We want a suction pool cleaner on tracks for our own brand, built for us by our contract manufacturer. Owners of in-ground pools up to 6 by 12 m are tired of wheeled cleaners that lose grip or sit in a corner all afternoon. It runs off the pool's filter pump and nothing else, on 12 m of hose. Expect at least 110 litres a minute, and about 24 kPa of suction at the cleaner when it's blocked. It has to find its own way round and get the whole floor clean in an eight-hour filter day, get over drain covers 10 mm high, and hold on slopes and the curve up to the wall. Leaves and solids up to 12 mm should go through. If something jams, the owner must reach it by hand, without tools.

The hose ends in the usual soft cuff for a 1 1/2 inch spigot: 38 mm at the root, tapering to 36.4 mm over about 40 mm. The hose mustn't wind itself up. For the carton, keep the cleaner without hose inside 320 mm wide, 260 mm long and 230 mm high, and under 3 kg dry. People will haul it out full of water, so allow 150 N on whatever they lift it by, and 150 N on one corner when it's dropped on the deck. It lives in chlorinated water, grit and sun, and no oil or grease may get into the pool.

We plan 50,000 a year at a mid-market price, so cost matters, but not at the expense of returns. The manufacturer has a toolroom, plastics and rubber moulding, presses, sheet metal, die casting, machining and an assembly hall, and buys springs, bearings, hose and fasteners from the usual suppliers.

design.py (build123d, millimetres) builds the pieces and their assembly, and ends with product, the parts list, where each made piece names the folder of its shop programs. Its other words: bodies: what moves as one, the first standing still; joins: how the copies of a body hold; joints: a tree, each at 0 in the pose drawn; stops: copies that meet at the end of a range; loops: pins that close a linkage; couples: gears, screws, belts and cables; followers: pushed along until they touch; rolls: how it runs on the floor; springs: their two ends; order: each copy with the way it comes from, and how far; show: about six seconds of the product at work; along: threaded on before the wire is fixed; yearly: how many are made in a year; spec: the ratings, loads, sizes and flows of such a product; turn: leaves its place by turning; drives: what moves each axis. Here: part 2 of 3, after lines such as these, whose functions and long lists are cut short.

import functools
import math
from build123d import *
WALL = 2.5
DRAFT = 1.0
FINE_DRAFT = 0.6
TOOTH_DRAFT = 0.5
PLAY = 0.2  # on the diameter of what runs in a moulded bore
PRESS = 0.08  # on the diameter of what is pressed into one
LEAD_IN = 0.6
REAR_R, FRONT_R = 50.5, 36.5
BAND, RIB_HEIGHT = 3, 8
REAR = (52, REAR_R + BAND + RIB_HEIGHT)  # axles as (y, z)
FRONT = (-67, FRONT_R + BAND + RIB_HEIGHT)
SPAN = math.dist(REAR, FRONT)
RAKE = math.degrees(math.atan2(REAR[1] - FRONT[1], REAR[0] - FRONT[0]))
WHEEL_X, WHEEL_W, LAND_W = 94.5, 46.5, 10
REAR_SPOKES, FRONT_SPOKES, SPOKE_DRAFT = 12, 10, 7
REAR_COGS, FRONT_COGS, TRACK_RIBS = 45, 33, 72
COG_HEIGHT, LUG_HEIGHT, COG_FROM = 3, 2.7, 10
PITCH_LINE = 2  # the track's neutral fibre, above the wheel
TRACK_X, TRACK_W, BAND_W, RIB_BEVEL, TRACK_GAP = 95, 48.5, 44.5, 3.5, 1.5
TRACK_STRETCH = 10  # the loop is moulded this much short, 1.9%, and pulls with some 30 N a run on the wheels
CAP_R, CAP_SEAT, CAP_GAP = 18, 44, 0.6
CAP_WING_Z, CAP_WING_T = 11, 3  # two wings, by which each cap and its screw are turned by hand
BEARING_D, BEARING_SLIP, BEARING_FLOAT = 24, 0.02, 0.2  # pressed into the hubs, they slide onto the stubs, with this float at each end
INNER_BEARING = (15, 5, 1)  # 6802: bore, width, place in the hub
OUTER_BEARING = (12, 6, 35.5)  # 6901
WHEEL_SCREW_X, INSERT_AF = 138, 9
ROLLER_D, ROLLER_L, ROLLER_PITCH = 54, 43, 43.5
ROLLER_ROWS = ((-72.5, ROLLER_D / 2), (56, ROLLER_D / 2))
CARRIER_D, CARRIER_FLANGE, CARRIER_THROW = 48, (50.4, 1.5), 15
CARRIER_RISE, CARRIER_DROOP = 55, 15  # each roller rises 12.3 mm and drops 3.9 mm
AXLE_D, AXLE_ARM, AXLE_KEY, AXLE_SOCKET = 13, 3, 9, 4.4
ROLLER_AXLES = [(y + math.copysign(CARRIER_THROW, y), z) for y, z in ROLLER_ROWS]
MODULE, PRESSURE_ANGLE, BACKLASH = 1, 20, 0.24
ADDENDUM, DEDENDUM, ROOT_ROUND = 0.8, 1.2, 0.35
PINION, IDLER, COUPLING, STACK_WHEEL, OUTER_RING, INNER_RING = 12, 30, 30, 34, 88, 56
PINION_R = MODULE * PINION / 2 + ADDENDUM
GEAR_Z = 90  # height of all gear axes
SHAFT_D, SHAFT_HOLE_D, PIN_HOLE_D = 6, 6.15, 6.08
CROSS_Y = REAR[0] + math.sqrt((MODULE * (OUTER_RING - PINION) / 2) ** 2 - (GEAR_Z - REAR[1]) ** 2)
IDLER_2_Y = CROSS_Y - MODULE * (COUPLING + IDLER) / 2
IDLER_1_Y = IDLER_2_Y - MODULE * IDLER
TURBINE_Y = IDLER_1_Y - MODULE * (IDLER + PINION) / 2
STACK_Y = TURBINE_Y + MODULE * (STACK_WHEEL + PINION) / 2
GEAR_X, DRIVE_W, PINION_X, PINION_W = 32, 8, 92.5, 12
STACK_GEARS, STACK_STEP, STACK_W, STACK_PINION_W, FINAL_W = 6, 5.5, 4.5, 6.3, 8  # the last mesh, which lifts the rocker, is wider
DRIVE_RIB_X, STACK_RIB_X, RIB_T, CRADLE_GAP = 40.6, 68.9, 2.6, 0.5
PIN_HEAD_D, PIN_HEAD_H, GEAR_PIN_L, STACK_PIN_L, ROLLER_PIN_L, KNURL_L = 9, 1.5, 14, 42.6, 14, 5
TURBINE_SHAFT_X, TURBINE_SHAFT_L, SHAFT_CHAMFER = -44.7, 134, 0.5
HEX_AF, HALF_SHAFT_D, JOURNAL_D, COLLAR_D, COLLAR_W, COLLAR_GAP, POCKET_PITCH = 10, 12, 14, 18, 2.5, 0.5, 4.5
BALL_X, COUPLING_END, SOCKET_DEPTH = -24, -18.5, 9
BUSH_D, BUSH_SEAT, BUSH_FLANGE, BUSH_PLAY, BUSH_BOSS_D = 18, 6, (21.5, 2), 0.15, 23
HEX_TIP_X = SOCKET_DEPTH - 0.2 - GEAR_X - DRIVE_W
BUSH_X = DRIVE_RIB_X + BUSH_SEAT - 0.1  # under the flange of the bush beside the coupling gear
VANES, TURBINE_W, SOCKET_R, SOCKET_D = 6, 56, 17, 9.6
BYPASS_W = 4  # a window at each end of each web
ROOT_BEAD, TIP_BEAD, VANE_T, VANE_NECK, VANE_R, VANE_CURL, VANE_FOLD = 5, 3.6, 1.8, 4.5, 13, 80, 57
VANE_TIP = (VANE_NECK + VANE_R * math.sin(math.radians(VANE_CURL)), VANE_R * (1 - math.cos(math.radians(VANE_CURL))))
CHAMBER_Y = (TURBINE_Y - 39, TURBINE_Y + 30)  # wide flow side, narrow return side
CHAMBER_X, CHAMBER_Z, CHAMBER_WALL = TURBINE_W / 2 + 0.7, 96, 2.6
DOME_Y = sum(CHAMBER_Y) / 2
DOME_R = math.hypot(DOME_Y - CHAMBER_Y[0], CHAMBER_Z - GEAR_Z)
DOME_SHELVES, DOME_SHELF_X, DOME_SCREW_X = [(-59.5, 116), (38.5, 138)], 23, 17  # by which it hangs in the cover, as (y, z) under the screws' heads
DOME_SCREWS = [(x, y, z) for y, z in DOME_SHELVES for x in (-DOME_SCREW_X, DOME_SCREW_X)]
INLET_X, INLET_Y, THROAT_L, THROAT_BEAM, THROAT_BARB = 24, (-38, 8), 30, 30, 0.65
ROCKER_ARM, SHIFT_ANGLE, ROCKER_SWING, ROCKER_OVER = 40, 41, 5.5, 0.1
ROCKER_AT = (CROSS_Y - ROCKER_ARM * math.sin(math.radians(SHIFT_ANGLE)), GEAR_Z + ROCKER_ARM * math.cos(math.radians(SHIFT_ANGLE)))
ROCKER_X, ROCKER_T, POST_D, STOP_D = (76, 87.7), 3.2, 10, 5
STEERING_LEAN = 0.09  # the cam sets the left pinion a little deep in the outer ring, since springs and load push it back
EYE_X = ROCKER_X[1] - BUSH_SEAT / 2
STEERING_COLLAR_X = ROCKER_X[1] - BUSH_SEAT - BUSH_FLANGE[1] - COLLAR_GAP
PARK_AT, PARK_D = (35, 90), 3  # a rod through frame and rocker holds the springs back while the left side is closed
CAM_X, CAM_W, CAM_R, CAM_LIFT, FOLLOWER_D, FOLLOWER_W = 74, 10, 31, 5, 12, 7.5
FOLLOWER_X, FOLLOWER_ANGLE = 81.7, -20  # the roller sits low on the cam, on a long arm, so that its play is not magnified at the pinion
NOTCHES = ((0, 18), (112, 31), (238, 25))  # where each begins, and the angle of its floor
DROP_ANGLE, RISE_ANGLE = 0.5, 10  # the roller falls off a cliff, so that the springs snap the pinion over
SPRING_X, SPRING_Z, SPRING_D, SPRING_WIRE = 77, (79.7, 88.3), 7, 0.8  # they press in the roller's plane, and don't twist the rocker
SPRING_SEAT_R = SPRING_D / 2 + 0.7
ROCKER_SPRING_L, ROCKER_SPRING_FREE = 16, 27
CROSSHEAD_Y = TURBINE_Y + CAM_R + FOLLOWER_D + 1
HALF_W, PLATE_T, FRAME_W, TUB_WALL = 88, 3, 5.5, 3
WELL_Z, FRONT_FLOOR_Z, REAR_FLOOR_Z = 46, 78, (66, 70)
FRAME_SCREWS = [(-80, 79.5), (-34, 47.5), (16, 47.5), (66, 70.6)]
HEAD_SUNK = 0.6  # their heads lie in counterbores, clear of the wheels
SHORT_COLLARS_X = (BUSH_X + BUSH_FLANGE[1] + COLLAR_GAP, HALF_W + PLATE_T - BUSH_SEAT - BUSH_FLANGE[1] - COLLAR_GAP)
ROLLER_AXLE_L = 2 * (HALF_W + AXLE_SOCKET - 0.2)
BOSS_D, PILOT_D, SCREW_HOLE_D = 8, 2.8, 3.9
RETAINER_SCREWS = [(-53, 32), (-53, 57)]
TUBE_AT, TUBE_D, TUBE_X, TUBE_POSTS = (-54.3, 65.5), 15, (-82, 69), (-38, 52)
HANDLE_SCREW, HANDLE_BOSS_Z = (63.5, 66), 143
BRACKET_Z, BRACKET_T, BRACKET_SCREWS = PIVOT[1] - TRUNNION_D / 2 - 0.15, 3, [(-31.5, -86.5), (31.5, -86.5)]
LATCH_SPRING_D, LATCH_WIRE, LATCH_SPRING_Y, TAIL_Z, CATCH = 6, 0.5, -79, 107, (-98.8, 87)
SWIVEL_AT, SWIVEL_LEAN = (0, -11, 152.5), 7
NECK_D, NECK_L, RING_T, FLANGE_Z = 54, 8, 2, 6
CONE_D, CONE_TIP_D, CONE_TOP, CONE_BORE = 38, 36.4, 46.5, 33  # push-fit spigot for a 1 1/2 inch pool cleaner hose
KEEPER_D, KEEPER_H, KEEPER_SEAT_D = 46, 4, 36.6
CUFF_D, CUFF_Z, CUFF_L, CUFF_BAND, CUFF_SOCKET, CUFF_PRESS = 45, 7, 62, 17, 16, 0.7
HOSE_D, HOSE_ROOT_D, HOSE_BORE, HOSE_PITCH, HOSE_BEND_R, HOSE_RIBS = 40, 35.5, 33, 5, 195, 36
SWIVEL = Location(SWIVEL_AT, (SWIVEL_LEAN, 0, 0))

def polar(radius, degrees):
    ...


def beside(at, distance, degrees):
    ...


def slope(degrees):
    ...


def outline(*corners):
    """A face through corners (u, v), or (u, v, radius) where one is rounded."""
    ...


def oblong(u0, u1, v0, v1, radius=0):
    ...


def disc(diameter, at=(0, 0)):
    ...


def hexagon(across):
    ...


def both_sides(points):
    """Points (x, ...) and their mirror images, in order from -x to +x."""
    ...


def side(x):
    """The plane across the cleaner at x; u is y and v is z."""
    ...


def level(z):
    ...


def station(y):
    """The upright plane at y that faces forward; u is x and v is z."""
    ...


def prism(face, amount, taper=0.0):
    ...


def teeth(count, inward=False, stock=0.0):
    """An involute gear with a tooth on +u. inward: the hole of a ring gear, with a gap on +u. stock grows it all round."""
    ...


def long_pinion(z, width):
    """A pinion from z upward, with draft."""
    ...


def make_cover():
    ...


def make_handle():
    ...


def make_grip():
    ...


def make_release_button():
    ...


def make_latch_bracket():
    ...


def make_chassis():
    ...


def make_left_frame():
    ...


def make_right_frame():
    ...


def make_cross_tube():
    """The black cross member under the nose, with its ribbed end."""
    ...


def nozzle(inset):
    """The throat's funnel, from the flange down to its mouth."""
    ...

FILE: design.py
def make_inlet_throat():
    (y0, y1), x = INLET_Y, INLET_X
    with BuildPart() as throat:
        extrude(oblong(-x - 4, x + 4, y0 - 1.9, y1 + 4, 3), amount=-2)
        add(nozzle(0))
        extrude(oblong(-x + 0.15, x - 0.15, y0 + 0.15, y1 - 0.15, 2), amount=TUB_WALL - 0.5)
        extrude(oblong(-x + 2, x - 2, y0 + 2, y1 - 2, 1), amount=TUB_WALL, mode=Mode.SUBTRACT)
        add(nozzle(2), mode=Mode.SUBTRACT)
        middle, top, tip = (y0 + y1) / 2, TUB_WALL + 0.2, x + THROAT_BARB
        ends = (middle - THROAT_BEAM / 2, middle + THROAT_BEAM / 2)
        barb = [(x - 1.95, top - 1), (x - 0.4, top - 1), (x - 0.25, top), (tip, top), (tip, top + 0.7), (x - 0.7, top + 3), (x - 1.8, top + 3)]
        for hand in (-1, 1):  # two slots free each side wall as a beam, which carries a barb and is pressed in from below to let go
            extrude(level(-2) * oblong(hand * (x - 0.3), hand * (x + 1.7), *ends), amount=TUB_WALL + 2, taper=DRAFT, mode=Mode.SUBTRACT)
            extrude(oblong(hand * (x - 3.1), hand * (x - 2), *ends), amount=-2, mode=Mode.SUBTRACT)
            with BuildPart():
                extrude(station(middle) * outline(*[(hand * u, v) for u, v in barb]), amount=5, both=True)
                extrude(oblong(-x - 2, x + 2, middle - 4, middle + 4), amount=top + 4, taper=DRAFT, mode=Mode.INTERSECT)
    return throat.part


# ---------------------------------------------------------------- wheels, tracks and rollers

def dish(radius, depth, sunk=0.0):
    """All that lies inboard of a wheel's dished web, whose face is lowered by sunk."""
    r0, r1, z0, z1 = CAP_R + 2.5 - sunk, radius - 3.9, CAP_SEAT - sunk * 0.4, WHEEL_W - depth - sunk
    with BuildPart() as below:
        with BuildSketch(Plane.XZ):
            with BuildLine():
                Polyline((r1, z1), (radius + 1, z1), (radius + 1, -1), (0, -1), (0, z0), (r0, z0))
                ThreePointArc((r0, z0), (0.6 * r0 + 0.4 * r1, 0.32 * z0 + 0.68 * z1), (r1, z1))
            make_face()
        revolve(axis=Axis.Z)
    return below.part


def wheel(radius, cogs, spokes, depth):
    """Built along z from its inboard face."""
    base, land, rim, ring = radius - COG_HEIGHT, WHEEL_W - LAND_W, radius - 3.9, CAP_R + 2.5
    seat, (_, inner_w, inner_at), (_, outer_w, outer_at) = (BEARING_D - PRESS) / 2, INNER_BEARING, OUTER_BEARING
    with BuildPart() as part:
        add(dish(radius, depth) & Solid.make_cylinder(rim + 0.5, WHEEL_W))
        add(dish(radius, depth, WALL), mode=Mode.SUBTRACT)
        revolve(Plane.XZ * outline((base - 2.2, 0), (base - 0.2, 0), (base + 0.2, land), (radius, land), (radius - 0.12, WHEEL_W, 1), (rim + 0.6, WHEEL_W),
                                   (rim + 0.2, WHEEL_W - 0.4),
                                   (rim - 0.1, WHEEL_W - depth - 1), (base - 2.55, WHEEL_W - depth - 2)), Axis.Z)
        with BuildPart():
            with BuildSketch(Plane.XZ):
                with BuildLine():
                    Polyline((rim + 0.5, WHEEL_W - 0.8), (rim + 0.5, 10), (CAP_R + 1, 10), (CAP_R + 1, WHEEL_W - 0.6), (ring, WHEEL_W - 0.6))
                    SagittaArc((ring, WHEEL_W - 0.6), (rim + 0.5, WHEEL_W - 0.8), -0.12 * (rim - ring))
                make_face()
            revolve(axis=Axis.Z)
            add(dish(radius, depth, 1), mode=Mode.SUBTRACT)
            half = 180 / spokes
            near, far = polar(ring + 0.2, half - math.degrees(1.9 / ring)), polar(radius + 3, half - math.degrees(0.2 / radius))
            pocket = outline((near[0], -near[1], 2.9), (far[0], -far[1]), far, (*near, 2.9))
            scoop = prism(level(WHEEL_W) * pocket, -depth - 2, SPOKE_DRAFT)
            with PolarLocations(0, spokes):
                add(scoop, mode=Mode.SUBTRACT)
        top, floor, recess = outer_at + outer_w + 0.1, CAP_SEAT - CAP_GAP, CAP_R + CAP_GAP
        revolve(Plane.XZ * outline((0, 0), (seat + 1, 0), (seat + 1, floor), (recess, floor), (recess, WHEEL_W), (0, WHEEL_W)), Axis.Z, mode=Mode.SUBTRACT)
        # The wheel stands between its bearings on two shoulders
        bore = [(seat + LEAD_IN, floor), (seat, top - 0.1), (seat, outer_at), (seat - 1.3, outer_at), (seat - 1, inner_at + inner_w),
                (seat, inner_at + inner_w), (seat, inner_at), (seat + LEAD_IN, -0.6)]
        revolve(Plane.XZ * outline((seat + 2.1, -0.6), (seat + 2.5, top - 0.6), (recess + 1.7, top - 0.6), (recess + 1.7, WHEEL_W - 0.6),
                                   (recess + 0.1, WHEEL_W - 0.6), (recess, floor), *bore), Axis.Z)
        # Cogs that drive the track by its lugs
        cog = Solid.make_loft([(level(z) * outline((base - 1, -w - 0.55), (r, -w), (r, w), (base - 1, w + 0.55))).outer_wire()
                               for z, r, w in ((COG_FROM, radius - 0.4, 0.6), (land, radius - 0.1, 0.85))], ruled=True)
        with PolarLocations(0, cogs, start_angle=180 / cogs if radius == REAR_R else 180 + 180 / cogs):
            add(cog)
    return part.part


def make_rear_wheel():
    depth = 16
    with BuildPart() as part:
        add(wheel(REAR_R, REAR_COGS, REAR_SPOKES, depth))
        deep = WHEEL_W - depth
        with BuildPart():
            extrude(disc(2 * REAR_R - 7), amount=deep)
            loft([teeth(OUTER_RING, True, 0.04), level(deep) * teeth(OUTER_RING, True, 0.04 - deep * slope(TOOTH_DRAFT))], ruled=True, mode=Mode.SUBTRACT)
            # The reversing ring; beyond the pinion's reach its gaps are half filled, which stiffens the teeth
            high, toothed = deep + 7, PINION_W + 0.5
            loft([level(z) * teeth(INNER_RING, False, z * slope(TOOTH_DRAFT) - 0.04) for z in (0, high)], ruled=True)
            extrude(level(toothed) * disc(MODULE * INNER_RING), amount=high - toothed, taper=-TOOTH_DRAFT)
            extrude(disc(MODULE * INNER_RING - 5.6), amount=high, taper=FINE_DRAFT, mode=Mode.SUBTRACT)
            add(dish(REAR_R, depth, 1.2), mode=Mode.INTERSECT)
    return part.part


def make_front_wheel():
    with BuildPart() as part:
        add(wheel(FRONT_R, FRONT_COGS, FRONT_SPOKES, 12))
    return part.part


def make_hub_cap():
    """Built from its rim; its boss bears on the end of the stub, and keeps the outer bearing on. The wheel screw's head is pressed in, and turns with it."""
    press = (8.5 - PRESS) / 2
    head, ring = WHEEL_SCREW_X - WHEEL_X - CAP_SEAT, OUTER_BEARING[2] + OUTER_BEARING[1] + BEARING_FLOAT - CAP_SEAT
    with BuildPart() as cap:
        with BuildSketch(Plane.XZ):
            with BuildLine():
                Polyline((5.6, 4.9), (press, 3.5), (press, head), (2.65, head), (2.65, ring), (7.2, ring), (7.3, 2.5))
                RadiusArc((7.3, 2.5), (CAP_R - 2, 0.6), 55)
                Polyline((CAP_R - 2, 0.6), (CAP_R - 2, 0), (CAP_R, 0), (CAP_R, 2))
                RadiusArc((CAP_R, 2), (5.6, 4.9), -57)
            make_face()
        revolve(axis=Axis.Z)
        for hand in (-1, 1):  # the wings' feet end within the skin
            wing = outline((hand * 5.3, 3.9), (hand * 16, 1.5), (hand * 15.4, CAP_WING_Z, 3), (hand * 5.5, CAP_WING_Z, 2))
            add(prism(station(2) * wing, 4) & prism(level(1) * oblong(-17, 17, -CAP_WING_T / 2, CAP_WING_T / 2), CAP_WING_Z + 1, DRAFT))
    return cap.part


def track_loop(offset):
    """The loop as moulded, offset outward; the rear axle is the origin and the front one lies on -u. Its runs lie in place, and its ends fall short."""
    lean, short = (REAR_R - FRONT_R) / SPAN, TRACK_STRETCH / 4
    way, big, small = 90 + math.degrees(math.asin(lean)), REAR_R - short * lean + offset, FRONT_R + short * lean + offset
    rear = [Vector(polar(big, a)) - Vector(short, 0) for a in (-way, 0, way, way / 2, -way / 2)]
    front = [Vector(polar(small, a)) - Vector(SPAN - short, 0) for a in (way, 180, -way)]
    return Wire([Edge.make_three_point_arc(rear[1], rear[3], rear[2]), Edge.make_line(rear[2], front[0]), Edge.make_three_point_arc(*front),
                 Edge.make_line(front[2], rear[0]), Edge.make_three_point_arc(rear[0], rear[4], rear[1])])


def make_track():
    """Built along z from its inboard edge. Each rib stands on the pitch line, with v pointing outward."""
    # 80 Shore A. Drawn at its free length, so that its ends lie in the wheels by what it is stretched; oval as it runs, not as a round ring
    root, tip = BAND - PITCH_LINE, BAND + RIB_HEIGHT - PITCH_LINE
    with BuildPart() as rib:
        extrude(outline((-2.2, root - 1), (2.2, root - 1), (1.45, tip, 0.8), (-1.45, tip, 0.8)), amount=TRACK_W)
        ends = outline((root - 1, 1), (root, 1), (root + 3, 0), (tip - RIB_BEVEL, 0), (tip + 0.1, RIB_BEVEL), (tip + 0.1, TRACK_W - 2.2), (tip - 3, TRACK_W, 1.5),
                       (root + 3.5, TRACK_W - 0.3), (root, BAND_W), (root - 1, BAND_W))
        extrude(side(0) * ends, amount=3, both=True, mode=Mode.INTERSECT)
    start = WHEEL_X + COG_FROM + 1 - TRACK_X
    lug = outline((-2.1, 0.5 - PITCH_LINE), (-1.3, -PITCH_LINE - LUG_HEIGHT), (1.3, -PITCH_LINE - LUG_HEIGHT), (2.1, 0.5 - PITCH_LINE))
    lug = Solid.extrude(level(start) * lug, (0, 0, WHEEL_W - LAND_W - COG_FROM - 1.5))
    loop = track_loop(PITCH_LINE)
    places = [Location(Plane(loop.position_at(k / TRACK_RIBS), x_dir=-loop.tangent_at(k / TRACK_RIBS), z_dir=(0, 0, 1))) for k in range(TRACK_RIBS)]
    with BuildPart() as track:
        extrude(level(1) * Face(track_loop(BAND), [track_loop(0)]), amount=BAND_W - 1, dir=(0, 0, 1))
        with Locations(*places):
            add([rib.part, lug])
    return track.part


def make_roller():
    """A plain tube. The recess at +z takes its carrier's flange, which also keeps the next roller off."""
    r, z, (flange, thick) = ROLLER_D / 2, ROLLER_L / 2, CARRIER_FLANGE
    bore, lean, step = CARRIER_D / 2 + 0.15, z * slope(FINE_DRAFT), z - thick - 0.2
    with BuildPart() as roller:
        revolve(Plane.XZ * outline((r, 0), (r - 0.2, z, 0.8), (flange / 2 + 0.25, z), (flange / 2 + 0.2, step), (bore + lean, step), (bore - lean, -z),
                                   (r - 0.2, -z, 0.8)), Axis.Z)
    return roller.part


def make_roller_carrier():
    """An eccentric drum that swings on the axle, so that each roller lifts by itself; the lips of its open sleeve stop on the axle's key."""
    lip, half, (flange, thick) = AXLE_ARM / 2 + 0.05, (CARRIER_RISE + CARRIER_DROOP) / 2, CARRIER_FLANGE
    far = Vector(polar(AXLE_KEY + 3, 180 - half)) + Vector(polar(lip, 90 - half))
    mouth = Pos(CARRIER_THROW, 0) * Rot(0, 0, half - CARRIER_DROOP) * outline((lip / math.sin(math.radians(half)), 0), (far.X, far.Y), (far.X, -far.Y))
    r, z, lean = CARRIER_D / 2, ROLLER_L / 2, ROLLER_L / 2 * slope(FINE_DRAFT)
    with BuildPart() as carrier:
        revolve(Plane.XZ * outline((r - 2.2, 0), (r - 2.2 + lean, z), (flange / 2, z), (flange / 2, z - thick), (r + lean, z - thick), (r - lean, -z),
                                   (r - 2.2 + lean, -z)), Axis.Z)
        for end in (-z, z):
            extrude(disc(AXLE_D + 4, (CARRIER_THROW, 0)), amount=end, taper=FINE_DRAFT)
        for end in (-z, z):
            extrude(disc(AXLE_D + PLAY, (CARRIER_THROW, 0)), amount=end, taper=-FINE_DRAFT, mode=Mode.SUBTRACT)
            extrude(mouth, amount=end, taper=-FINE_DRAFT, mode=Mode.SUBTRACT)
    return carrier.part


def axle_section(play=0.0):
    """A cross within a circle; the arm on -u is longer, and is the key."""
    w, r = AXLE_ARM / 2 + play, AXLE_D / 2 + play
    upright = outline((-w, 0), (0.1 - w, -r), (w - 0.1, -r), (w, 0), (w - 0.1, r), (0.1 - w, r))
    return (((upright + oblong(-r, r, -w, w)) & disc(2 * r)) + oblong(-AXLE_KEY - play, 0, -w, w)).face()


def make_roller_axle():
    with BuildPart() as axle:
        ends = ((0, -LEAD_IN), (LEAD_IN, 0), (ROLLER_AXLE_L - LEAD_IN, 0), (ROLLER_AXLE_L, -LEAD_IN))
        loft([level(z) * axle_section(play) for z, play in ends], ruled=True)
    return axle.part


# ---------------------------------------------------------------- turbine and swivel

def vane_socket(inset):
    """An open ring that holds a vane's root bead; its lips stop the vane, open and folded."""
    lip = VANE_T / 2 + 0.05 + inset
    fold = Vector(polar(8, VANE_FOLD)) + Vector(polar(lip, VANE_FOLD + 90))
    with BuildSketch() as socket:
        add(disc(SOCKET_D - 2 * inset) - disc(ROOT_BEAD + 0.5 + 2 * inset))
        add(outline((-lip * slope(VANE_FOLD / 2), -lip), (9, -lip), (9, fold.Y), (fold.X, fold.Y), polar(lip, VANE_FOLD + 90)), mode=Mode.SUBTRACT)
        fillet([v for v in socket.vertices() if math.hypot(v.X, v.Y) > ROOT_BEAD / 2 + 1], 0.9 - inset)
    return Pos(SOCKET_R, 0) * socket.face()


def make_turbine_hub():
    """Built along z from its middle; the drive pinion is at -z. Webs close it from sleeve to sockets, but for the bypass at their ends."""
    half, sleeve, ends = TURBINE_W / 2, GEAR_X - 1.3, ((-1, GEAR_X + DRIVE_W - 0.3), (1, GEAR_X + STACK_STEP - 0.3))
    with BuildPart() as arm:
        for hand in (-1, 1):
            loft([vane_socket(0), level(hand * half) * vane_socket(half * slope(FINE_DRAFT))], ruled=True)
            extrude(oblong(5, SOCKET_R - SOCKET_D / 2 + 1, -1.3, 1.3), amount=hand * (half - BYPASS_W), taper=FINE_DRAFT)
    with BuildPart() as hub:
        for hand, end in ends:
            extrude(disc(2 * PINION_R + 0.9), amount=hand * sleeve, taper=FINE_DRAFT)
            loft([level(hand * sleeve) * teeth(PINION, False, 0.04), level(hand * end) * teeth(PINION, False, 0.04 - (end - sleeve) * slope(FINE_DRAFT))],
                 ruled=True)
        with PolarLocations(0, VANES):
            add(arm.part)
        Hole((SHAFT_D + PLAY) / 2)
    return hub.part


def vane_line(offset):
    """Points along a vane, offset toward its convex side: root, end of the neck, middle and tip."""
    arc = [tuple(Vector(VANE_NECK, VANE_R) + Vector(polar(VANE_R + offset, VANE_CURL * f - 90)))[:2] for f in (0, 0.5, 1)]
    return [(0, -offset), *arc]


def make_vane():
    """Built along z from its middle, about the root bead."""
    back, face = vane_line(VANE_T / 2), vane_line(-VANE_T / 2)
    with BuildPart() as vane:
        with BuildSketch():
            with BuildLine():
                Polyline(face[1], face[0], back[0], back[1])
                ThreePointArc(*back[1:])
                Line(back[3], face[3])
                ThreePointArc(*face[1:])
            make_face()
            add([disc(ROOT_BEAD), disc(TIP_BEAD, VANE_TIP)])
        extrude(amount=TURBINE_W / 2, both=True)
    return vane.part


def dome(inset):
    """The turbine cover's vault, in the cleaner's frame."""
    r, x = DOME_R - inset, CHAMBER_X - inset
    with BuildPart() as vault:
        extrude(side(0) * disc(2 * r, (DOME_Y, GEAR_Z)), amount=x + 1, both=True)
        extrude(station(0) * outline(*both_sides([(x + 0.05, CHAMBER_Z - 4), (x - 0.35, 135)])), amount=60, both=True, mode=Mode.INTERSECT)
    return vault.part


def dome_bracket(y, z):
    """The foot of a wall that rises beside the vault, its top, and the tip of the shelf that turns outward from there, as (y, z) on their outer faces."""
    way = math.copysign(1, y)
    foot = CHAMBER_Y[way > 0] + way * (CHAMBER_WALL + 2.5 + WALL)
    return [(foot, CHAMBER_Z), (foot + (z - CHAMBER_Z) * slope(way * DRAFT - SWIVEL_LEAN), z), (y + way * 5, z)]


def dome_width(half):
    """All within half of the middle at the turbine cover's flange, with draft."""
    return prism(station(60) * outline(*both_sides([(half, CHAMBER_Z - 1), (half - 50 * slope(FINE_DRAFT), CHAMBER_Z + 49)])), 130)


def make_turbine_cover():
    """Built about the swivel's axis, from the top of its neck. It hangs in the cover, and comes off the turbine with it."""
    y0, y1 = CHAMBER_Y
    up = SWIVEL.z_axis.direction
    with BuildPart() as hood:
        add(dome(-CHAMBER_WALL))
        split(bisect_by=level(CHAMBER_Z))
        with BuildSketch(level(CHAMBER_Z)):
            x = CHAMBER_X + CHAMBER_WALL
            add(oblong(-x + 0.4, x - 0.4, y0 - CHAMBER_WALL, y1 + CHAMBER_WALL + 0.4))
        extrude(amount=WALL / up.Z, dir=up)
        for y, z in DOME_SHELVES:
            way, (foot, knee, tip), back = math.copysign(1, y), dome_bracket(y, z), WALL * slope(SWIVEL_LEAN)
            with BuildPart():
                extrude(side(0) * outline(foot, knee, tip, (tip[0] - back, z + WALL), (knee[0] - way * WALL - back, z + WALL),
                                          (foot[0] - way * WALL - back, CHAMBER_Z + WALL), (DOME_Y, CHAMBER_Z + WALL), (DOME_Y, CHAMBER_Z)), amount=30, both=True)
                add(dome_width(DOME_SHELF_X), mode=Mode.INTERSECT)
            web = outline((foot[0] - way, CHAMBER_Z + 1), (knee[0] - way, z), (DOME_Y, z), (DOME_Y, CHAMBER_Z + 1))
            add(prism(side(-2) * web, 4) & dome_width(1.15))
        for hand in (-1, 1):  # lips that centre it on the chamber
            x = CHAMBER_X + CHAMBER_WALL
            lip = [(x - 1, 0), (x + 0.2, 0), (x + 0.25, -3), (x + 1.1, -4.5), (x + 2.2, -4.5), (x + 2.3, WALL), (x - 1, WALL)]
            with BuildPart():
                extrude(station(0) * outline(*[(hand * u, CHAMBER_Z + v) for u, v in lip]), amount=50)
                extrude(Plane((0, 0, CHAMBER_Z + 6), x_dir=(1, 0, 0), z_dir=up) * oblong(-40, 40, y0 + 2, y0 + 24), amount=-20, taper=DRAFT, mode=Mode.INTERSECT)
        neck = PINION_R + 0.5
        tongue = outline((TURBINE_Y - neck + 0.7, GEAR_Z + 2.6), (TURBINE_Y + neck - 0.1, GEAR_Z + 2.6), (TURBINE_Y + neck, CHAMBER_Z + 1),
                         (TURBINE_Y - neck + 0.1, CHAMBER_Z + 1))
        for hand in (-1, 1):
            extrude(side(hand * (CHAMBER_X + 0.1)) * tongue, amount=hand * (CHAMBER_WALL - 0.5))
        extrude(side(0) * disc(2 * neck, (TURBINE_Y, GEAR_Z)), amount=40, both=True, mode=Mode.SUBTRACT)
        for x, y, z in DOME_SCREWS:
            extrude(Plane((x, y, z + 1), z_dir=up) * disc(SCREW_HOLE_D + 0.4), amount=3, both=True, mode=Mode.SUBTRACT)
    with BuildPart() as cover:
        add(SWIVEL.inverse() * hood.part)
        r, bore, foot = NECK_D / 2, CONE_D / 2 + 0.2, -46
        revolve(Plane.XZ * outline((0, 0), (r, 0, 0.6), (r + 0.5, foot), (0, foot)), Axis.Z)
        add(SWIVEL.inverse() * dome(0), mode=Mode.SUBTRACT)
        revolve(Plane.XZ * outline((0, 1), (bore + 0.1, 1), (bore, -NECK_L), (bore + 2.2, -NECK_L), (bore + 2.3, -WALL), (r - WALL, -WALL),
                                   (r - WALL + 0.5, foot - 1), (0, foot - 1)), Axis.Z, mode=Mode.SUBTRACT)
    return cover.part


def make_hose_cone():
    r, bore, seat, foot = CONE_D / 2, CONE_BORE / 2, KEEPER_SEAT_D / 2, -NECK_L - 0.3
    bead = foot - KEEPER_H - 0.1
    with BuildPart() as cone:
        revolve(Plane.XZ * outline((bore - 0.5, CONE_TOP), (CONE_TIP_D / 2, CONE_TOP, 0.6), (r, FLANGE_Z), (NECK_D / 2 - 2.5, FLANGE_Z),
                                   (NECK_D / 2 - 0.5, FLANGE_Z - 1.5), (NECK_D / 2 - 0.5, RING_T),
                                   (r, RING_T), (r, foot), (seat, foot), (seat, bead), (seat + 0.5, bead), (seat + 0.5, bead - 0.5), (seat - 0.4,
                                                                   bead - 2.5), (bore + 0.1, bead - 2.5)), Axis.Z)
    return cone.part


def make_swivel_ring():
    with BuildPart() as ring:
        extrude(disc(NECK_D), amount=RING_T)
        Hole(CONE_D / 2 + 0.2)
    return ring.part

def make_swivel_keeper():
    r, seat = KEEPER_D / 2, KEEPER_SEAT_D / 2 + 0.05
    with BuildPart() as keeper:
        revolve(Plane.XZ * outline((seat, 0), (seat + 2.4, 0), (seat + 2.5, KEEPER_H - 2), (r, KEEPER_H - 2), (r, KEEPER_H), (seat + 0.5, KEEPER_H),
                                   (seat, KEEPER_H - 1)), Axis.Z)
    return keeper.part


def make_hose_cuff():
    r, band, floor = CUFF_D / 2, CUFF_L - CUFF_BAND, CUFF_L - CUFF_SOCKET
    taper = (CONE_D - CONE_TIP_D) / 2 / (CONE_TOP - FLANGE_Z)
    mouth = (CONE_D - CUFF_PRESS) / 2 - taper * (CUFF_Z - FLANGE_Z)
    with BuildPart() as cuff:
        revolve(Plane.XZ * outline((mouth + 0.6, 0), (r - 0.6, 0), (r - 0.15, band), (r + 0.45, band), (r + 0.25, CUFF_L, 0.8), (HOSE_D / 2 + 0.2, CUFF_L),
                                   (HOSE_D / 2, floor),
                                   (HOSE_BORE / 2, floor), (HOSE_BORE / 2, floor - 2), (mouth - taper * (floor - 2), floor - 2), (mouth - taper, 1)), Axis.Z)
    return cuff.part


def make_leader_hose():
    """The first stretch of the corrugated hose, from the floor of the cuff's socket; it bends toward +x."""
    bend, step = Axis((HOSE_BEND_R, 0, CUFF_SOCKET), (0, 1, 0)), math.degrees(HOSE_PITCH / HOSE_BEND_R)
    crest = Solid.revolve(Plane.XZ * outline((HOSE_BORE / 2 + 0.5, -2.1), (HOSE_D / 2, -1.5, 1.3), (HOSE_D / 2, 1.5, 1.3), (HOSE_BORE / 2 + 0.5, 2.1)), 360, Axis.Z)
    with BuildPart() as hose:
        extrude(disc(HOSE_D) - disc(HOSE_BORE), amount=CUFF_SOCKET)
        add(Solid.revolve((level(CUFF_SOCKET) * (disc(HOSE_ROOT_D) - disc(HOSE_BORE))).face(), step * (HOSE_RIBS + 0.7), bend))
        add([(Pos(0, 0, CUFF_SOCKET) * crest).rotate(bend, step * (k + 0.7)) for k in range(HOSE_RIBS)])
    return hose.part


# ---------------------------------------------------------------- drive and steering

def spur(count, width, hub):
    """A gear with its web in the middle, built along z from one face."""
    with BuildPart() as gear:
        extrude(teeth(count), amount=width)
        relief = disc(MODULE * count - 2 * DEDENDUM - 4) - disc(hub)
        depth = (width - WALL) / 2
        extrude(relief, amount=depth, mode=Mode.SUBTRACT)
        extrude(level(width) * relief, amount=-depth, mode=Mode.SUBTRACT)
    return gear.part


def make_idler_gear():
    with BuildPart() as gear:
        add(spur(IDLER, DRIVE_W, SHAFT_D + 5))
        Hole((SHAFT_D + PLAY) / 2)
    return gear.part


def make_coupling_gear():
    """Built along z from its right face. The short half shaft is pressed into a tapered hexagon under the teeth; one in the hub takes the steering shaft's ball."""
    end, ball = COUPLING_END + GEAR_X + DRIVE_W, HEX_AF + 0.45
    with BuildPart() as gear:
        add(spur(COUPLING, DRIVE_W, 16))
        extrude(level(DRIVE_W / 2) * disc(16.4), amount=end - DRIVE_W / 2, taper=FINE_DRAFT)
        extrude(hexagon(HEX_AF - PRESS), amount=SOCKET_DEPTH, taper=FINE_DRAFT, mode=Mode.SUBTRACT)
        extrude(level(end) * hexagon(ball), amount=BALL_X - HEX_AF / 2 - 0.3 - COUPLING_END, taper=FINE_DRAFT, mode=Mode.SUBTRACT)
        extrude(level(end) * hexagon(ball + 2), amount=-1.5, taper=45, mode=Mode.SUBTRACT)
    return gear.part


def stack_gear(wheel_w, pinion_w):
    with BuildPart() as gear:
        add(spur(STACK_WHEEL, wheel_w, 2 * PINION_R + 0.4))
        add(long_pinion(wheel_w, pinion_w))
        extrude(disc(SHAFT_HOLE_D), amount=wheel_w + pinion_w, taper=-FINE_DRAFT, mode=Mode.SUBTRACT)
        extrude(level(wheel_w + pinion_w) * disc(SHAFT_HOLE_D + 1.5), amount=-1, taper=45, mode=Mode.SUBTRACT)
    return gear.part


def make_reduction_gear():
    with BuildPart() as gear:
        add(stack_gear(STACK_W, STACK_PINION_W))
    return gear.part


def make_final_pinion():
    with BuildPart() as gear:
        add(stack_gear(STACK_W, STACK_PINION_W + FINAL_W - STACK_W))
    return gear.part


def make_cam_gear():
    with BuildPart() as gear:
        add(stack_gear(FINAL_W, STACK_PINION_W))
    return gear.part


def cam_outline(inset=0.0):
    high, low, spread, edges = CAM_R - inset, CAM_R - CAM_LIFT - inset, math.degrees(inset / CAM_R), []
    for (start, floor), (following, _) in zip(NOTCHES, NOTCHES[1:] + ((NOTCHES[0][0] + 360, 0),)):
        a, b = start + DROP_ANGLE - spread, start + DROP_ANGLE + floor + spread / 2
        c, d = b + RISE_ANGLE, following - spread
        edges += [Edge.make_line(polar(high, start - spread), polar(low, a)), Edge.make_three_point_arc(polar(low, a), polar(low, (a + b) / 2), polar(low, b)),
                  Edge.make_line(polar(low, b), polar(high, c)), Edge.make_three_point_arc(polar(high, c), polar(high, (c + d) / 2), polar(high, d))]
    face = Face(Wire(edges))
    return face.fillet_2d(0.6, face.vertices())


def make_steering_cam():
    """Built along z from the back of its web. The hub's socket takes the cam gear's pinion."""
    socket, lean = STACK_PINION_W, (CAM_W - WALL) * slope(FINE_DRAFT)
    with BuildPart() as cam:
        extrude(cam_outline(), amount=WALL)
        loft([level(WALL) * cam_outline(), level(CAM_W) * cam_outline(lean)], ruled=True)
        loft([level(WALL) * cam_outline(WALL + lean), level(CAM_W) * cam_outline(WALL)], ruled=True, mode=Mode.SUBTRACT)
        extrude(disc(SHAFT_D + 5), amount=CAM_W, taper=FINE_DRAFT)
        extrude(disc(2 * PINION_R + 4), amount=-socket + 0.2, taper=FINE_DRAFT)
        extrude(teeth(PINION, False, 0.08), amount=-socket, mode=Mode.SUBTRACT)
        extrude(disc(SHAFT_HOLE_D), amount=CAM_W, taper=-FINE_DRAFT, mode=Mode.SUBTRACT)
    return cam.part


def make_steering_rocker():
    """Built along z from the face toward the frame, about its pivot: u is y, v is z, and the body lies at -z."""
    def at(y, z):
        return y - ROCKER_AT[0], z - ROCKER_AT[1]

    (x0, x1), eye, nose = ROCKER_X, at(*EYE_AT), at(*ROLLER_PIN_AT)
    (head, low), (seat, high) = at(CROSSHEAD_Y, SPRING_Z[0] - SPRING_SEAT_R), at(CROSSHEAD_Y + WALL, SPRING_Z[1] + 8)
    spring, tip, boss = SPRING_X - x1, SPRING_X - SPRING_SEAT_R - x1, FOLLOWER_X - x1
    with BuildPart() as rocker:
        extrude(outline((-5, 4), (nose[0] - 12, nose[1] + 10, 3), (nose[0] - 12, nose[1] + 1, 3), (nose[0] - 2, nose[1] - 6, 3), (head + 1, nose[1] - 5),
                        (head + 1, high), (eye[0] - 8, high), (eye[0] + 7, eye[1] + 7.5), (5, 4)), amount=-ROCKER_T, taper=FINE_DRAFT)
        extrude(disc(POST_D + 2 * WALL), amount=x0 - x1, taper=FINE_DRAFT)
        extrude(disc(BUSH_BOSS_D, eye), amount=-BUSH_SEAT, taper=FINE_DRAFT)
        extrude(disc(SHAFT_D + 4, nose), amount=boss, taper=FINE_DRAFT)
        extrude(oblong(nose[0] + 4, head + 1, nose[1] - 1, nose[1] + 2), amount=boss, taper=FINE_DRAFT)
        with BuildPart():  # the crosshead, on which both springs press
            extrude(oblong(head, seat + 1, low, high + 1), amount=tip, taper=FINE_DRAFT)
            extrude(Plane.XZ * outline((head - 1, 0), (seat - 0.11, 0), (seat, spring), (seat - 0.06, tip), (head - 1, tip)), amount=60, mode=Mode.INTERSECT)
        for z in SPRING_Z:
            extrude(Plane((*at(CROSSHEAD_Y + WALL - 0.2, z), spring), z_dir=(1, 0, 0)) * disc(SPRING_D - 2 * SPRING_WIRE - 1), amount=4, taper=6)
        extrude(disc(POST_D + PLAY), amount=x0 - x1, taper=FINE_DRAFT, mode=Mode.SUBTRACT)
        extrude(disc(BUSH_D - PRESS, eye), amount=-BUSH_SEAT, mode=Mode.SUBTRACT)
        extrude(disc(SHAFT_D - PRESS, nose), amount=-7, mode=Mode.SUBTRACT)
        extrude(disc(PARK_D, at(*PARK_AT)), amount=-ROCKER_T, mode=Mode.SUBTRACT)
    return rocker.part


def make_cam_roller():
    r, bore = FOLLOWER_D / 2, (SHAFT_D + PLAY) / 2
    lean = FOLLOWER_W / 2 * slope(FINE_DRAFT)
    with BuildPart() as roller:
        revolve(Plane.XZ * outline((bore, 0), (r + lean, 0), (r - lean, FOLLOWER_W - LEAD_IN), (r - LEAD_IN, FOLLOWER_W), (bore, FOLLOWER_W)), Axis.Z)
    return roller.part


def lattice(start, end):
    """The pockets that are sunk from both sides into a half shaft, from the first one's place along it to the last one's."""
    steps = round((end - start) / POCKET_PITCH)
    places = [(start + (end - start) * k / steps, -(-1) ** k) for k in range(steps + 1)]
    pockets = [outline((way * 3.9, z - 3.1, 0.3), (way * 3.9, z + 3.1, 0.3), (-way * 3.4, z, 0.5)) for z, way in places]
    return [prism(station(hand * 1.2) * pocket, -hand * 6, -DRAFT) for hand in (-1, 1) for pocket in pockets]


def make_short_half_shaft():
    """Built along z from the tip of its hexagon; the pinion is at +z. Its collars lie between the flanges of its two bushes."""
    length = SOCKET_DEPTH + 0.2
    inner, outer, pinion = (x + HEX_TIP_X for x in (*SHORT_COLLARS_X, PINION_X))
    with BuildPart() as shaft:
        extrude(level(length) * hexagon(HEX_AF), amount=-length, taper=FINE_DRAFT)
        chamfer(shaft.edges().group_by(Axis.Z)[0], 0.5)
        extrude(level(inner) * disc(HALF_SHAFT_D), amount=outer - inner)
        add(lattice(inner + COLLAR_W + 3.3, outer - COLLAR_W - 3.3), mode=Mode.SUBTRACT)
        for z, way, end in ((inner, 1, length), (outer, -1, pinion)):
            extrude(level(z) * disc(COLLAR_D), amount=way * COLLAR_W)
            extrude(level(z) * disc(JOURNAL_D), amount=end - z, taper=TOOTH_DRAFT)
        add(long_pinion(pinion, PINION_W))
        extrude(disc(6.4), amount=inner + 1, taper=FINE_DRAFT, mode=Mode.SUBTRACT)
        extrude(level(pinion + PINION_W) * disc(5.8), amount=outer - pinion - PINION_W - 1, taper=FINE_DRAFT, mode=Mode.SUBTRACT)
    return shaft.part


def make_steering_shaft():
    """Built along z from the centre of its ball-ended hexagon; the pinion is at +z. Its journal has 0.1 more play, to swing 1.9 degrees in its bush."""
    collar, pinion, r = STEERING_COLLAR_X - COLLAR_W - BALL_X, PINION_X - BALL_X, HEX_AF / 2
    with BuildPart() as shaft:
        for k in range(3):
            extrude(Plane((0, 0, 0), z_dir=(*polar(1, 60 * k), 0), x_dir=(0, 0, 1)) * disc(HEX_AF), amount=7, both=True, mode=Mode.INTERSECT if k else Mode.ADD)
        revolve(Plane.XZ * outline((0, 1), (3.9, 1), (3.9, 8), (HALF_SHAFT_D / 2, 12), (HALF_SHAFT_D / 2, collar), (COLLAR_D / 2, collar),
                                   (COLLAR_D / 2, collar + COLLAR_W), (0, collar + COLLAR_W)), Axis.Z)
        extrude(level(collar + COLLAR_W) * disc(JOURNAL_D - 0.1), amount=pinion - collar - COLLAR_W, taper=TOOTH_DRAFT)
        add(long_pinion(pinion, PINION_W))
        extrude(level(pinion + PINION_W) * disc(6.2), amount=collar - pinion - PINION_W - 1, taper=FINE_DRAFT, mode=Mode.SUBTRACT)
        extrude(level(-r) * disc(3.6), amount=r + 10, taper=DRAFT, mode=Mode.SUBTRACT)
        add(lattice(13.5, collar - 5.5), mode=Mode.SUBTRACT)
    return shaft.part


def make_shaft_bush():
    """Built along z from under its flange. Pressed in, and its bore tapers as the journals do."""
    (flange, thick), r, bore = BUSH_FLANGE, BUSH_D / 2, (JOURNAL_D + BUSH_PLAY) / 2
    small = bore - (thick + BUSH_SEAT) * slope(TOOTH_DRAFT)
    with BuildPart() as bush:
        revolve(Plane.XZ * outline((bore + LEAD_IN, thick), (flange / 2, thick), (flange / 2, 0), (r, 0), (r, 1 - BUSH_SEAT), (r - 0.4, -BUSH_SEAT),
                                   (small, -BUSH_SEAT), (bore - 0.01, thick - 1)), Axis.Z)
    return bush.part


def make_shaft_retainer():
    """Stands behind the ends of the turbine shaft and both idler pins. Built from the top of its screw bosses."""
    x = TURBINE_SHAFT_X - 0.3
    with BuildPart() as retainer:
        extrude(outline((-DRIVE_RIB_X - 0.5, TURBINE_Y - 7, 1), (-DRIVE_RIB_X - 0.5, IDLER_2_Y + 11, 1), (-48, IDLER_2_Y + 15, 2), (-58, IDLER_2_Y + 15, 4),
                        (-58, 20, 8), (-50, TURBINE_Y - 7, 2)), amount=WALL)
        extrude(oblong(x - 2.4, x + 0.1, TURBINE_Y - 6, IDLER_2_Y + 6), amount=GEAR_Z - 4 - CHAMBER_Z, taper=DRAFT)
        with Locations(*RETAINER_SCREWS):
            Hole(SCREW_HOLE_D / 2)
    return retainer.part


def headed_pin(length):
    r = SHAFT_D / 2
    with BuildPart() as pin:
        revolve(Plane.XZ * outline((0, PIN_HEAD_H), (PIN_HEAD_D / 2, PIN_HEAD_H, 0.5), (PIN_HEAD_D / 2, 0), (r, 0), (r, 0.6 - length), (r - 0.4, -length),
                                   (0, -length)), Axis.Z)
    return pin.part


def make_gear_pin():
    with BuildPart() as pin:
        add(headed_pin(GEAR_PIN_L))
    return pin.part


def make_roller_pin():
    """Its tip is knurled, to bite in the rocker."""
    with BuildPart() as pin:
        add(headed_pin(ROLLER_PIN_L))
    return pin.part


def make_stack_pin():
    """Pressed into rib and chamber wall, and knurled under its head."""
    with BuildPart() as pin:
        add(headed_pin(STACK_PIN_L))
    return pin.part


def make_turbine_shaft():
    with BuildPart() as shaft:
        extrude(disc(SHAFT_D), amount=TURBINE_SHAFT_L)
        chamfer(shaft.edges().filter_by(GeomType.CIRCLE), SHAFT_CHAMFER)
    return shaft.part


def coil(diameter, wire, length):
    with BuildPart() as spring:
        extrude(disc(diameter) - disc(diameter - 2 * wire), amount=length)
    return spring.part


def make_rocker_spring():
    with BuildPart() as spring:
        add(coil(SPRING_D, SPRING_WIRE, ROCKER_SPRING_L))
    return spring.part


def make_latch_spring():
    with BuildPart() as spring:
        add(coil(LATCH_SPRING_D, LATCH_WIRE, TAIL_Z - BRACKET_Z))
    return spring.part


# ---------------------------------------------------------------- bought parts

def tapping_screw(d, length):
    r, high = 0.95 * d, 0.83 * d
    with BuildPart() as screw:
        revolve(Plane.XZ * outline((0, high), (r, high, 0.45 * d), (r, 0), (d / 2, 0), (d / 2, 0.8 * d - length), (0.1 * d, -length), (0, -length)), Axis.Z)
        for turn in (0, 90):
            extrude(level(high) * Rot(0, 0, turn) * oblong(-d / 2, d / 2, -0.12 * d, 0.12 * d), amount=-0.5 * d, mode=Mode.SUBTRACT)
    return screw.part


def make_wheel_screw():
    with BuildPart() as screw:
        revolve(Plane.XZ * outline((0, 5), (3.85, 5), (4.25, 4.5), (4.25, 0), (2.5, 0), (2.5, -49.4), (1.9, -50), (0, -50)), Axis.Z)
        extrude(level(5) * hexagon(4), amount=-2.75, mode=Mode.SUBTRACT)
    return screw.part


def make_axle_insert():
    with BuildPart() as insert:
        revolve(Plane.XZ * outline((2.9, 0), (3.55, 0), (3.55, 1), (3.46, 9), (3.3, 9.5), (2.5, 9.5), (2.5, 0.4)), Axis.Z)
        extrude(hexagon(INSERT_AF) - disc(6.5), amount=1)
    return insert.part


def bearing_ring(bore, outside, width):
    with BuildPart() as ring:
        extrude(disc(outside) - disc(bore), amount=width)
    return ring.part


# ---------------------------------------------------------------- assembly

def across(x, at, turn=0.0, hand=1):
    """A piece built along z, laid across the cleaner and pointing to that hand; its +u lies at turn from +y."""
    return Location(Plane((x, *at), x_dir=(0, *polar(1, turn)), z_dir=(hand, 0, 0)))


def meshed(turn, count, mate, toward):
    """How a gear of mate teeth must stand, in the direction toward from one of count teeth that stands at turn."""
    return toward + 180 + 180 / mate - (turn - toward) * count / mate


def vane_fold(socket):
    """How far the chamber folds the vane whose socket stands at that angle."""
    for tenths in range(10 * VANE_FOLD):
        tip = Vector(polar(SOCKET_R, socket)) + Vector(VANE_TIP).rotate(Axis.Z, socket + tenths / 10) + Vector(TURBINE_Y, GEAR_Z)
        room = DOME_R - math.dist((tip.X, tip.Y), (DOME_Y, GEAR_Z)) if tip.Y > CHAMBER_Z else CHAMBER_Y[1] - (CHAMBER_Z - tip.Y) * slope(FINE_DRAFT) - tip.X
        if room > TIP_BEAD / 2 + 0.02:
            return tenths / 10


TURBINE_AT, CROSS_AT, STACK_AT = (TURBINE_Y, GEAR_Z), (CROSS_Y, GEAR_Z), (STACK_Y, GEAR_Z)
IDLERS_AT = [(IDLER_1_Y, GEAR_Z), (IDLER_2_Y, GEAR_Z)]
MESH_ANGLE = math.degrees(math.atan2(GEAR_Z - REAR[1], CROSS_Y - REAR[0]))
JOURNAL_AT = beside(CROSS_AT, (EYE_X - BALL_X) * slope(STEERING_LEAN), MESH_ANGLE)
FOLLOWER_AT = beside(TURBINE_AT, CAM_R + FOLLOWER_D / 2, FOLLOWER_ANGLE)
# Springs and drive take up the play of journal, post and roller, which are drawn so
EYE_AT = beside(JOURNAL_AT, PLAY / 2, MESH_ANGLE)
POST_AT = beside(ROCKER_AT, PLAY / 2, 90 + SHIFT_ANGLE)
ROLLER_PIN_AT = beside(FOLLOWER_AT, -PLAY / 2, FOLLOWER_ANGLE)
CROSS_TURN = MESH_ANGLE + (RAKE - MESH_ANGLE) * OUTER_RING / PINION
IDLER_TURNS = [meshed(meshed(CROSS_TURN, COUPLING, IDLER, 180), IDLER, IDLER, 180), meshed(CROSS_TURN, COUPLING, IDLER, 180)]
TURBINE_TURN = meshed(IDLER_TURNS[0], IDLER, PINION, 180)
STACK_TURNS = [meshed(TURBINE_TURN, PINION, STACK_WHEEL, 0)]
for k in range(1, STACK_GEARS):
    STACK_TURNS.append(meshed(STACK_TURNS[-1], PINION, STACK_WHEEL, 180 * (k % 2)))
CAM_TURN = STACK_TURNS[-1] % (360 / PINION)
SOCKETS = [TURBINE_TURN + 360 / VANES * k for k in range(VANES)]
FOLDS = [vane_fold(a) for a in SOCKETS]
VANES_AT = [(TURBINE_Y + polar(SOCKET_R, a)[0], GEAR_Z + polar(SOCKET_R, a)[1]) for a in SOCKETS]
WHEELS = [(hand, at) for at in (REAR, FRONT) for hand in (1, -1)]
ROLLERS = [((k - 1.5) * ROLLER_PITCH, at) for at in ROLLER_ROWS for k in range(4)]
ROW_HANDS = [1 if at[0] > 0 else -1 for _, at in ROLLERS]  # the front row is the rear one, turned end for end
STACK = [(GEAR_X + k * STACK_STEP, TURBINE_AT if k % 2 else STACK_AT, turn) for k, turn in enumerate(STACK_TURNS)]

if __name__ == "__main__":
    track, rear_wheel, front_wheel, hub_cap, roller = make_track(), make_rear_wheel(), make_front_wheel(), make_hub_cap(), make_roller()
    vane, idler, reduction_gear, bush, gear_pin = make_vane(), make_idler_gear(), make_reduction_gear(), make_shaft_bush(), make_gear_pin()
    roller_axle, rocker_spring, wheel_screw, insert = make_roller_axle(), make_rocker_spring(), make_wheel_screw(), make_axle_insert()
    case_screw, tube_screw, handle_screw = tapping_screw(3.5, 13), tapping_screw(2.9, 9.5), tapping_screw(4.2, 19)
    inner_cone, inner_cup = bearing_ring(INNER_BEARING[0], 17.9, INNER_BEARING[1]), bearing_ring(18.3, BEARING_D, INNER_BEARING[1])
    outer_cone, outer_cup = bearing_ring(OUTER_BEARING[0], 15.8, OUTER_BEARING[1]), bearing_ring(16.2, BEARING_D, OUTER_BEARING[1])
    carrier, downward = make_roller_carrier(), Rot(180, 0, 0)
    assembly = Compound(children=[
        Location() * make_chassis(),  # Chassis-1
        Pos(HALF_W, 0, 0) * make_left_frame(),  # Left frame-1
        Pos(-HALF_W, 0, 0) * make_right_frame(),  # Right frame-1
        Location() * make_cover(),  # Cover-1
        Location() * make_handle(),  # Handle-1
        Location() * make_grip(),  # Grip-1
        Location() * make_release_button(),  # Release button-1
        Pos(0, 0, BRACKET_Z) * make_latch_bracket(),  # Latch bracket-1
        Pos(0, LATCH_SPRING_Y, BRACKET_Z) * make_latch_spring(),  # Latch spring-1
        Pos(0, *TUBE_AT) * make_cross_tube(),  # Cross tube-1
        Pos(0, 0, WELL_Z) * make_inlet_throat(),  # Inlet throat-1
        *[across(hand * TRACK_X, REAR, RAKE, hand) * track for hand in (1, -1)],  # Track
        *[across(hand * WHEEL_X, REAR, RAKE, hand) * rear_wheel for hand in (1, -1)],  # Rear wheel
        *[across(hand * WHEEL_X, FRONT, RAKE, hand) * front_wheel for hand in (1, -1)],  # Front wheel
        *[across(hand * (WHEEL_X + CAP_SEAT), at, 0, hand) * hub_cap for hand, at in WHEELS],  # Hub cap
        *[across(hand * WHEEL_SCREW_X, at, 0, hand) * wheel_screw for hand, at in WHEELS],  # Wheel screw
        *[across(hand * HALF_W, at, 0, hand) * insert for hand, at in WHEELS],  # Axle insert
        *[across(hand * (WHEEL_X + INNER_BEARING[2]), at, 0, hand) * inner_cone for hand, at in WHEELS],  # Inboard bearing inner
        *[across(hand * (WHEEL_X + INNER_BEARING[2]), at, 0, hand) * inner_cup for hand, at in WHEELS],  # Inboard bearing outer
        *[across(hand * (WHEEL_X + OUTER_BEARING[2]), at, 0, hand) * outer_cone for hand, at in WHEELS],  # Outboard bearing inner
        *[across(hand * (WHEEL_X + OUTER_BEARING[2]), at, 0, hand) * outer_cup for hand, at in WHEELS],  # Outboard bearing outer
        *[across(x, at, 0, hand) * roller for (x, at), hand in zip(ROLLERS, ROW_HANDS)],  # Roller
        *[across(-ROLLER_AXLE_L / 2, at, 180 * (at[0] < 0)) * roller_axle for at in ROLLER_AXLES],  # Roller axle
        *[across(x, at, 180 * (hand < 0), hand) * carrier for (x, at), hand in zip(ROLLERS, ROW_HANDS)],  # Roller carrier
        across(0, TURBINE_AT, TURBINE_TURN) * make_turbine_hub(),  # Turbine hub-1
        *[across(0, at, socket + fold) * vane for at, socket, fold in zip(VANES_AT, SOCKETS, FOLDS)],  # Vane
        across(TURBINE_SHAFT_X, TURBINE_AT) * make_turbine_shaft(),  # Turbine shaft-1
        SWIVEL * make_turbine_cover(),  # Turbine cover-1
        SWIVEL * make_swivel_ring(),  # Swivel ring-1
        SWIVEL * make_hose_cone(),  # Hose cone-1
        SWIVEL * Pos(0, 0, -NECK_L - 0.3 - KEEPER_H) * make_swivel_keeper(),  # Swivel keeper-1
        SWIVEL * Pos(0, 0, CUFF_Z) * make_hose_cuff(),  # Hose cuff-1
        SWIVEL * Pos(0, 0, CUFF_Z + CUFF_L - CUFF_SOCKET) * make_leader_hose(),  # Leader hose-1
        *[across(-GEAR_X - DRIVE_W, at, turn) * idler for at, turn in zip(IDLERS_AT, IDLER_TURNS)],  # Idler gear
        across(-GEAR_X - DRIVE_W, CROSS_AT, CROSS_TURN) * make_coupling_gear(),  # Coupling gear-1
        across(HEX_TIP_X, CROSS_AT, CROSS_TURN, -1) * make_short_half_shaft(),  # Short half shaft-1
        across(BALL_X, CROSS_AT, MESH_ANGLE) * Rot(0, STEERING_LEAN, CROSS_TURN - MESH_ANGLE) * make_steering_shaft(),  # Steering shaft-1
        across(-BUSH_X, CROSS_AT, 0, -1) * bush,  # Shaft bush-1
        across(BUSH_SEAT - HALF_W - PLATE_T, CROSS_AT) * bush,  # Shaft bush-2
        across(ROCKER_X[1] - BUSH_SEAT, EYE_AT, 0, -1) * bush,  # Shaft bush-3
        *[across(*place) * reduction_gear for place in STACK[:-2]],  # Reduction gear
        across(*STACK[-2]) * make_final_pinion(),  # Final pinion-1
        across(*STACK[-1]) * make_cam_gear(),  # Cam gear-1
        across(CAM_X, TURBINE_AT, CAM_TURN) * make_steering_cam(),  # Steering cam-1
        across(ROCKER_X[1], ROCKER_AT) * make_steering_rocker(),  # Steering rocker-1
        across(FOLLOWER_X - 0.2, FOLLOWER_AT, 0, -1) * make_cam_roller(),  # Cam roller-1
        *[Location(Plane((SPRING_X, CROSSHEAD_Y + WALL, z), z_dir=(0, 1, 0))) * rocker_spring for z in SPRING_Z],  # Rocker spring
        *[across(-DRIVE_RIB_X - RIB_T - 0.1, at, 0, -1) * gear_pin for at in IDLERS_AT],  # Gear pin
        across(ROCKER_X[1] - ROLLER_PIN_L, ROLLER_PIN_AT, 0, -1) * make_roller_pin(),  # Roller pin-1
        across(STACK_RIB_X + RIB_T + 0.1, STACK_AT) * make_stack_pin(),  # Stack pin-1
        Pos(0, 0, CHAMBER_Z) * make_shaft_retainer(),  # Shaft retainer-1
        *[across(hand * (HALF_W + PLATE_T - HEAD_SUNK), at, 0, hand) * case_screw for hand in (1, -1) for at in FRAME_SCREWS],  # Case screw
        *[Pos(*at) * downward * case_screw for at in DOME_SCREWS],  # Case screw
        *[Pos(*at, CHAMBER_Z + WALL) * case_screw for at in RETAINER_SCREWS],  # Case screw
        *[Pos(*at, BRACKET_Z - BRACKET_T) * downward * case_screw for at in BRACKET_SCREWS],  # Case screw
        *[Pos(x, TUBE_AT[0], FRONT_FLOOR_Z + TUB_WALL) * tube_screw for x in TUBE_POSTS],  # Tube screw
        *[Pos(hand * HANDLE_SCREW[0], HANDLE_SCREW[1], HANDLE_BOSS_Z) * downward * handle_screw for hand in (1, -1)],  # Handle screw
    ])

BLACK, WHITE, BLUE, NATURAL = "#2b2c2f plastic", "#e4e4ee plastic", "#1268c4 plastic", "#f1eee2 plastic"
ACETAL, STAINLESS = "acetal (POM)", "stainless steel"
ACROSS, UP, DOWN = [1, 0, 0], [0, 0, 1], [0, 0, -1]
LEFT, RIGHT = [1, 0, 0], [-1, 0, 0]
SWIVEL_UP = [0, *polar(1, 90 + SWIVEL_LEAN)]
SIDES = ["left rear wheel", "right rear wheel", "left front wheel", "right front wheel"]
STACK_COPIES = [*[f"Reduction gear-{n}" for n in range(1, STACK_GEARS - 1)], "Final pinion-1", "Cam gear-1"]
CARRIER_RANGES = [sorted((-hand * CARRIER_RISE, hand * CARRIER_DROOP)) for hand in ROW_HANDS]


def made(name, material, finish):
    return {name: {"folder": name.lower().replace(" ", "_"), "material": material, "finish": finish}}


def copies(name, *numbers):
    return [f"{name}-{n}" for n in numbers]


def hinge(name, x, at, on="frame", **more):
    return {"name": name, "type": "hinge", "on": on, "moves": name, "at": [x, *at], "axis": ACROSS, **more}


def put(names, way, travel, **more):
    return {"put": names if isinstance(names, list) else [names], "from": way, "travel": travel, **more}


def into_mesh(name):
    """A gear is lowered beside its mate and pushed into mesh."""
    return {"put": [name], "path": [[0, 1.9, 0.4], [0, 0, 60]]}


def wheel_steps(n, name, way):
    inward = [-v for v in way]
    return {"group": SIDES[n - 1], "steps": [{"put": [name]}, put([f"Inboard bearing inner-{n}", f"Inboard bearing outer-{n}"], inward, 15),
                                            put([f"Outboard bearing inner-{n}", f"Outboard bearing outer-{n}"], way, 20)]}


def track_steps(n, way):
    inward = [-v for v in way]
    return [wheel_steps(n, f"Rear wheel-{n}", way), wheel_steps(n + 2, f"Front wheel-{n}", way),
            {"group": f"track {n}", "steps": [{"put": [f"Track-{n}"]}, put("@" + SIDES[n - 1], way, 55), put("@" + SIDES[n + 1], way, 55)]},
            put(f"@track {n}", way, 60),
            *[step for k in (n, n + 2) for step in (
                {"group": f"cap {k}", "steps": [{"put": [f"Hub cap-{k}"]}, put(f"Wheel screw-{k}", way, 60)]}, put(f"@cap {k}", way, 60))]]


product = {
    "name": "Tracked suction pool cleaner",
    "yearly": 50000,
    "pieces": {
        **made("Chassis", "ABS", BLACK),
        **made("Left frame", "PP-GF30", BLACK), **made("Right frame", "PP-GF30", BLACK),  # glass-filled, since the tracks pull on their stubs for good
        **made("Cover", "ASA", WHITE), **made("Handle", "ASA", BLUE), **made("Grip", "TPE", "black rubber"),
        **made("Release button", ACETAL, BLUE), **made("Latch bracket", "ABS", WHITE), **made("Latch spring", "stainless steel 304", STAINLESS),
        **made("Cross tube", "ABS", BLACK), **made("Inlet throat", "PP", BLACK), **made("Track", "rubber EPDM", "#38383a rubber"),
        **made("Rear wheel", ACETAL, WHITE), **made("Front wheel", ACETAL, WHITE), **made("Hub cap", "ASA", BLUE),
        **made("Roller", "PP", BLACK), **made("Roller carrier", ACETAL, BLACK), **made("Roller axle", "PBT-GF30", BLACK),
        **made("Turbine hub", ACETAL, "#ecdcc0 plastic"), **made("Turbine shaft", "stainless steel 316", STAINLESS),
        **made("Vane", "TPU", "#ecdcc0 plastic"),  # a stiff grade, 75 Shore D
        **made("Turbine cover", "ABS", WHITE), **made("Swivel ring", "HDPE", BLUE), **made("Hose cone", ACETAL, WHITE), **made("Swivel keeper", ACETAL, WHITE),
        **made("Hose cuff", "TPE", "#b4b7bf plastic"),
        # Gears and shafts are acetal and PBT, since nylon would swell in the water by more than the backlash
        **made("Idler gear", ACETAL, NATURAL), **made("Coupling gear", ACETAL, NATURAL), **made("Reduction gear", ACETAL, NATURAL),
        **made("Final pinion", ACETAL, NATURAL), **made("Cam gear", ACETAL, NATURAL),
        **made("Short half shaft", "PBT-GF30", BLACK), **made("Steering shaft", "PBT-GF30", BLACK), **made("Shaft bush", ACETAL, NATURAL),
        **made("Steering cam", ACETAL, NATURAL), **made("Steering rocker", ACETAL, NATURAL), **made("Cam roller", ACETAL, NATURAL),
        **made("Rocker spring", "stainless steel 304", STAINLESS), **made("Gear pin", "stainless steel 316", STAINLESS),
        **made("Roller pin", "stainless steel 316", STAINLESS), **made("Stack pin", "stainless steel 316", STAINLESS), **made("Shaft retainer", ACETAL, NATURAL),
        # The hose is flexible and some 12 m long; its first stretch is drawn, in one bend
        "Leader hose": {"bought": "corrugated pool cleaner hose 40 mm", "finish": "#4a4b4e plastic", "material": "LDPE", "grams": 40},
        # Sealed 316 stainless bearings, each drawn as its two rings
        "Inboard bearing inner": {"bought": "BEARING 6802", "finish": STAINLESS}, "Inboard bearing outer": {"bought": "BEARING 6802", "finish": STAINLESS},
        "Outboard bearing inner": {"bought": "BEARING 6901", "finish": STAINLESS}, "Outboard bearing outer": {"bought": "BEARING 6901", "finish": STAINLESS},
        "Wheel screw": {"bought": "ISO4762 M5x50", "finish": STAINLESS},  # A4, with a knurled head and a locking patch on its thread, tightened to 0.6 N m
        "Axle insert": {"bought": "tapered, knurled brass insert with a hexagon flange M5 x 9.5", "finish": "brass", "material": "brass C360", "grams": 2,
                        "threads": [{"male": False, "d": 5, "pitch": 0.8, "from": [0, 0, 0], "to": [0, 0, 9.5]}]},
        "Case screw": {"bought": "TAPPING 3.5x13", "finish": STAINLESS},
        "Tube screw": {"bought": "TAPPING 2.9x9.5", "finish": STAINLESS},
        "Handle screw": {"bought": "TAPPING 4.2x19", "finish": STAINLESS},
    },
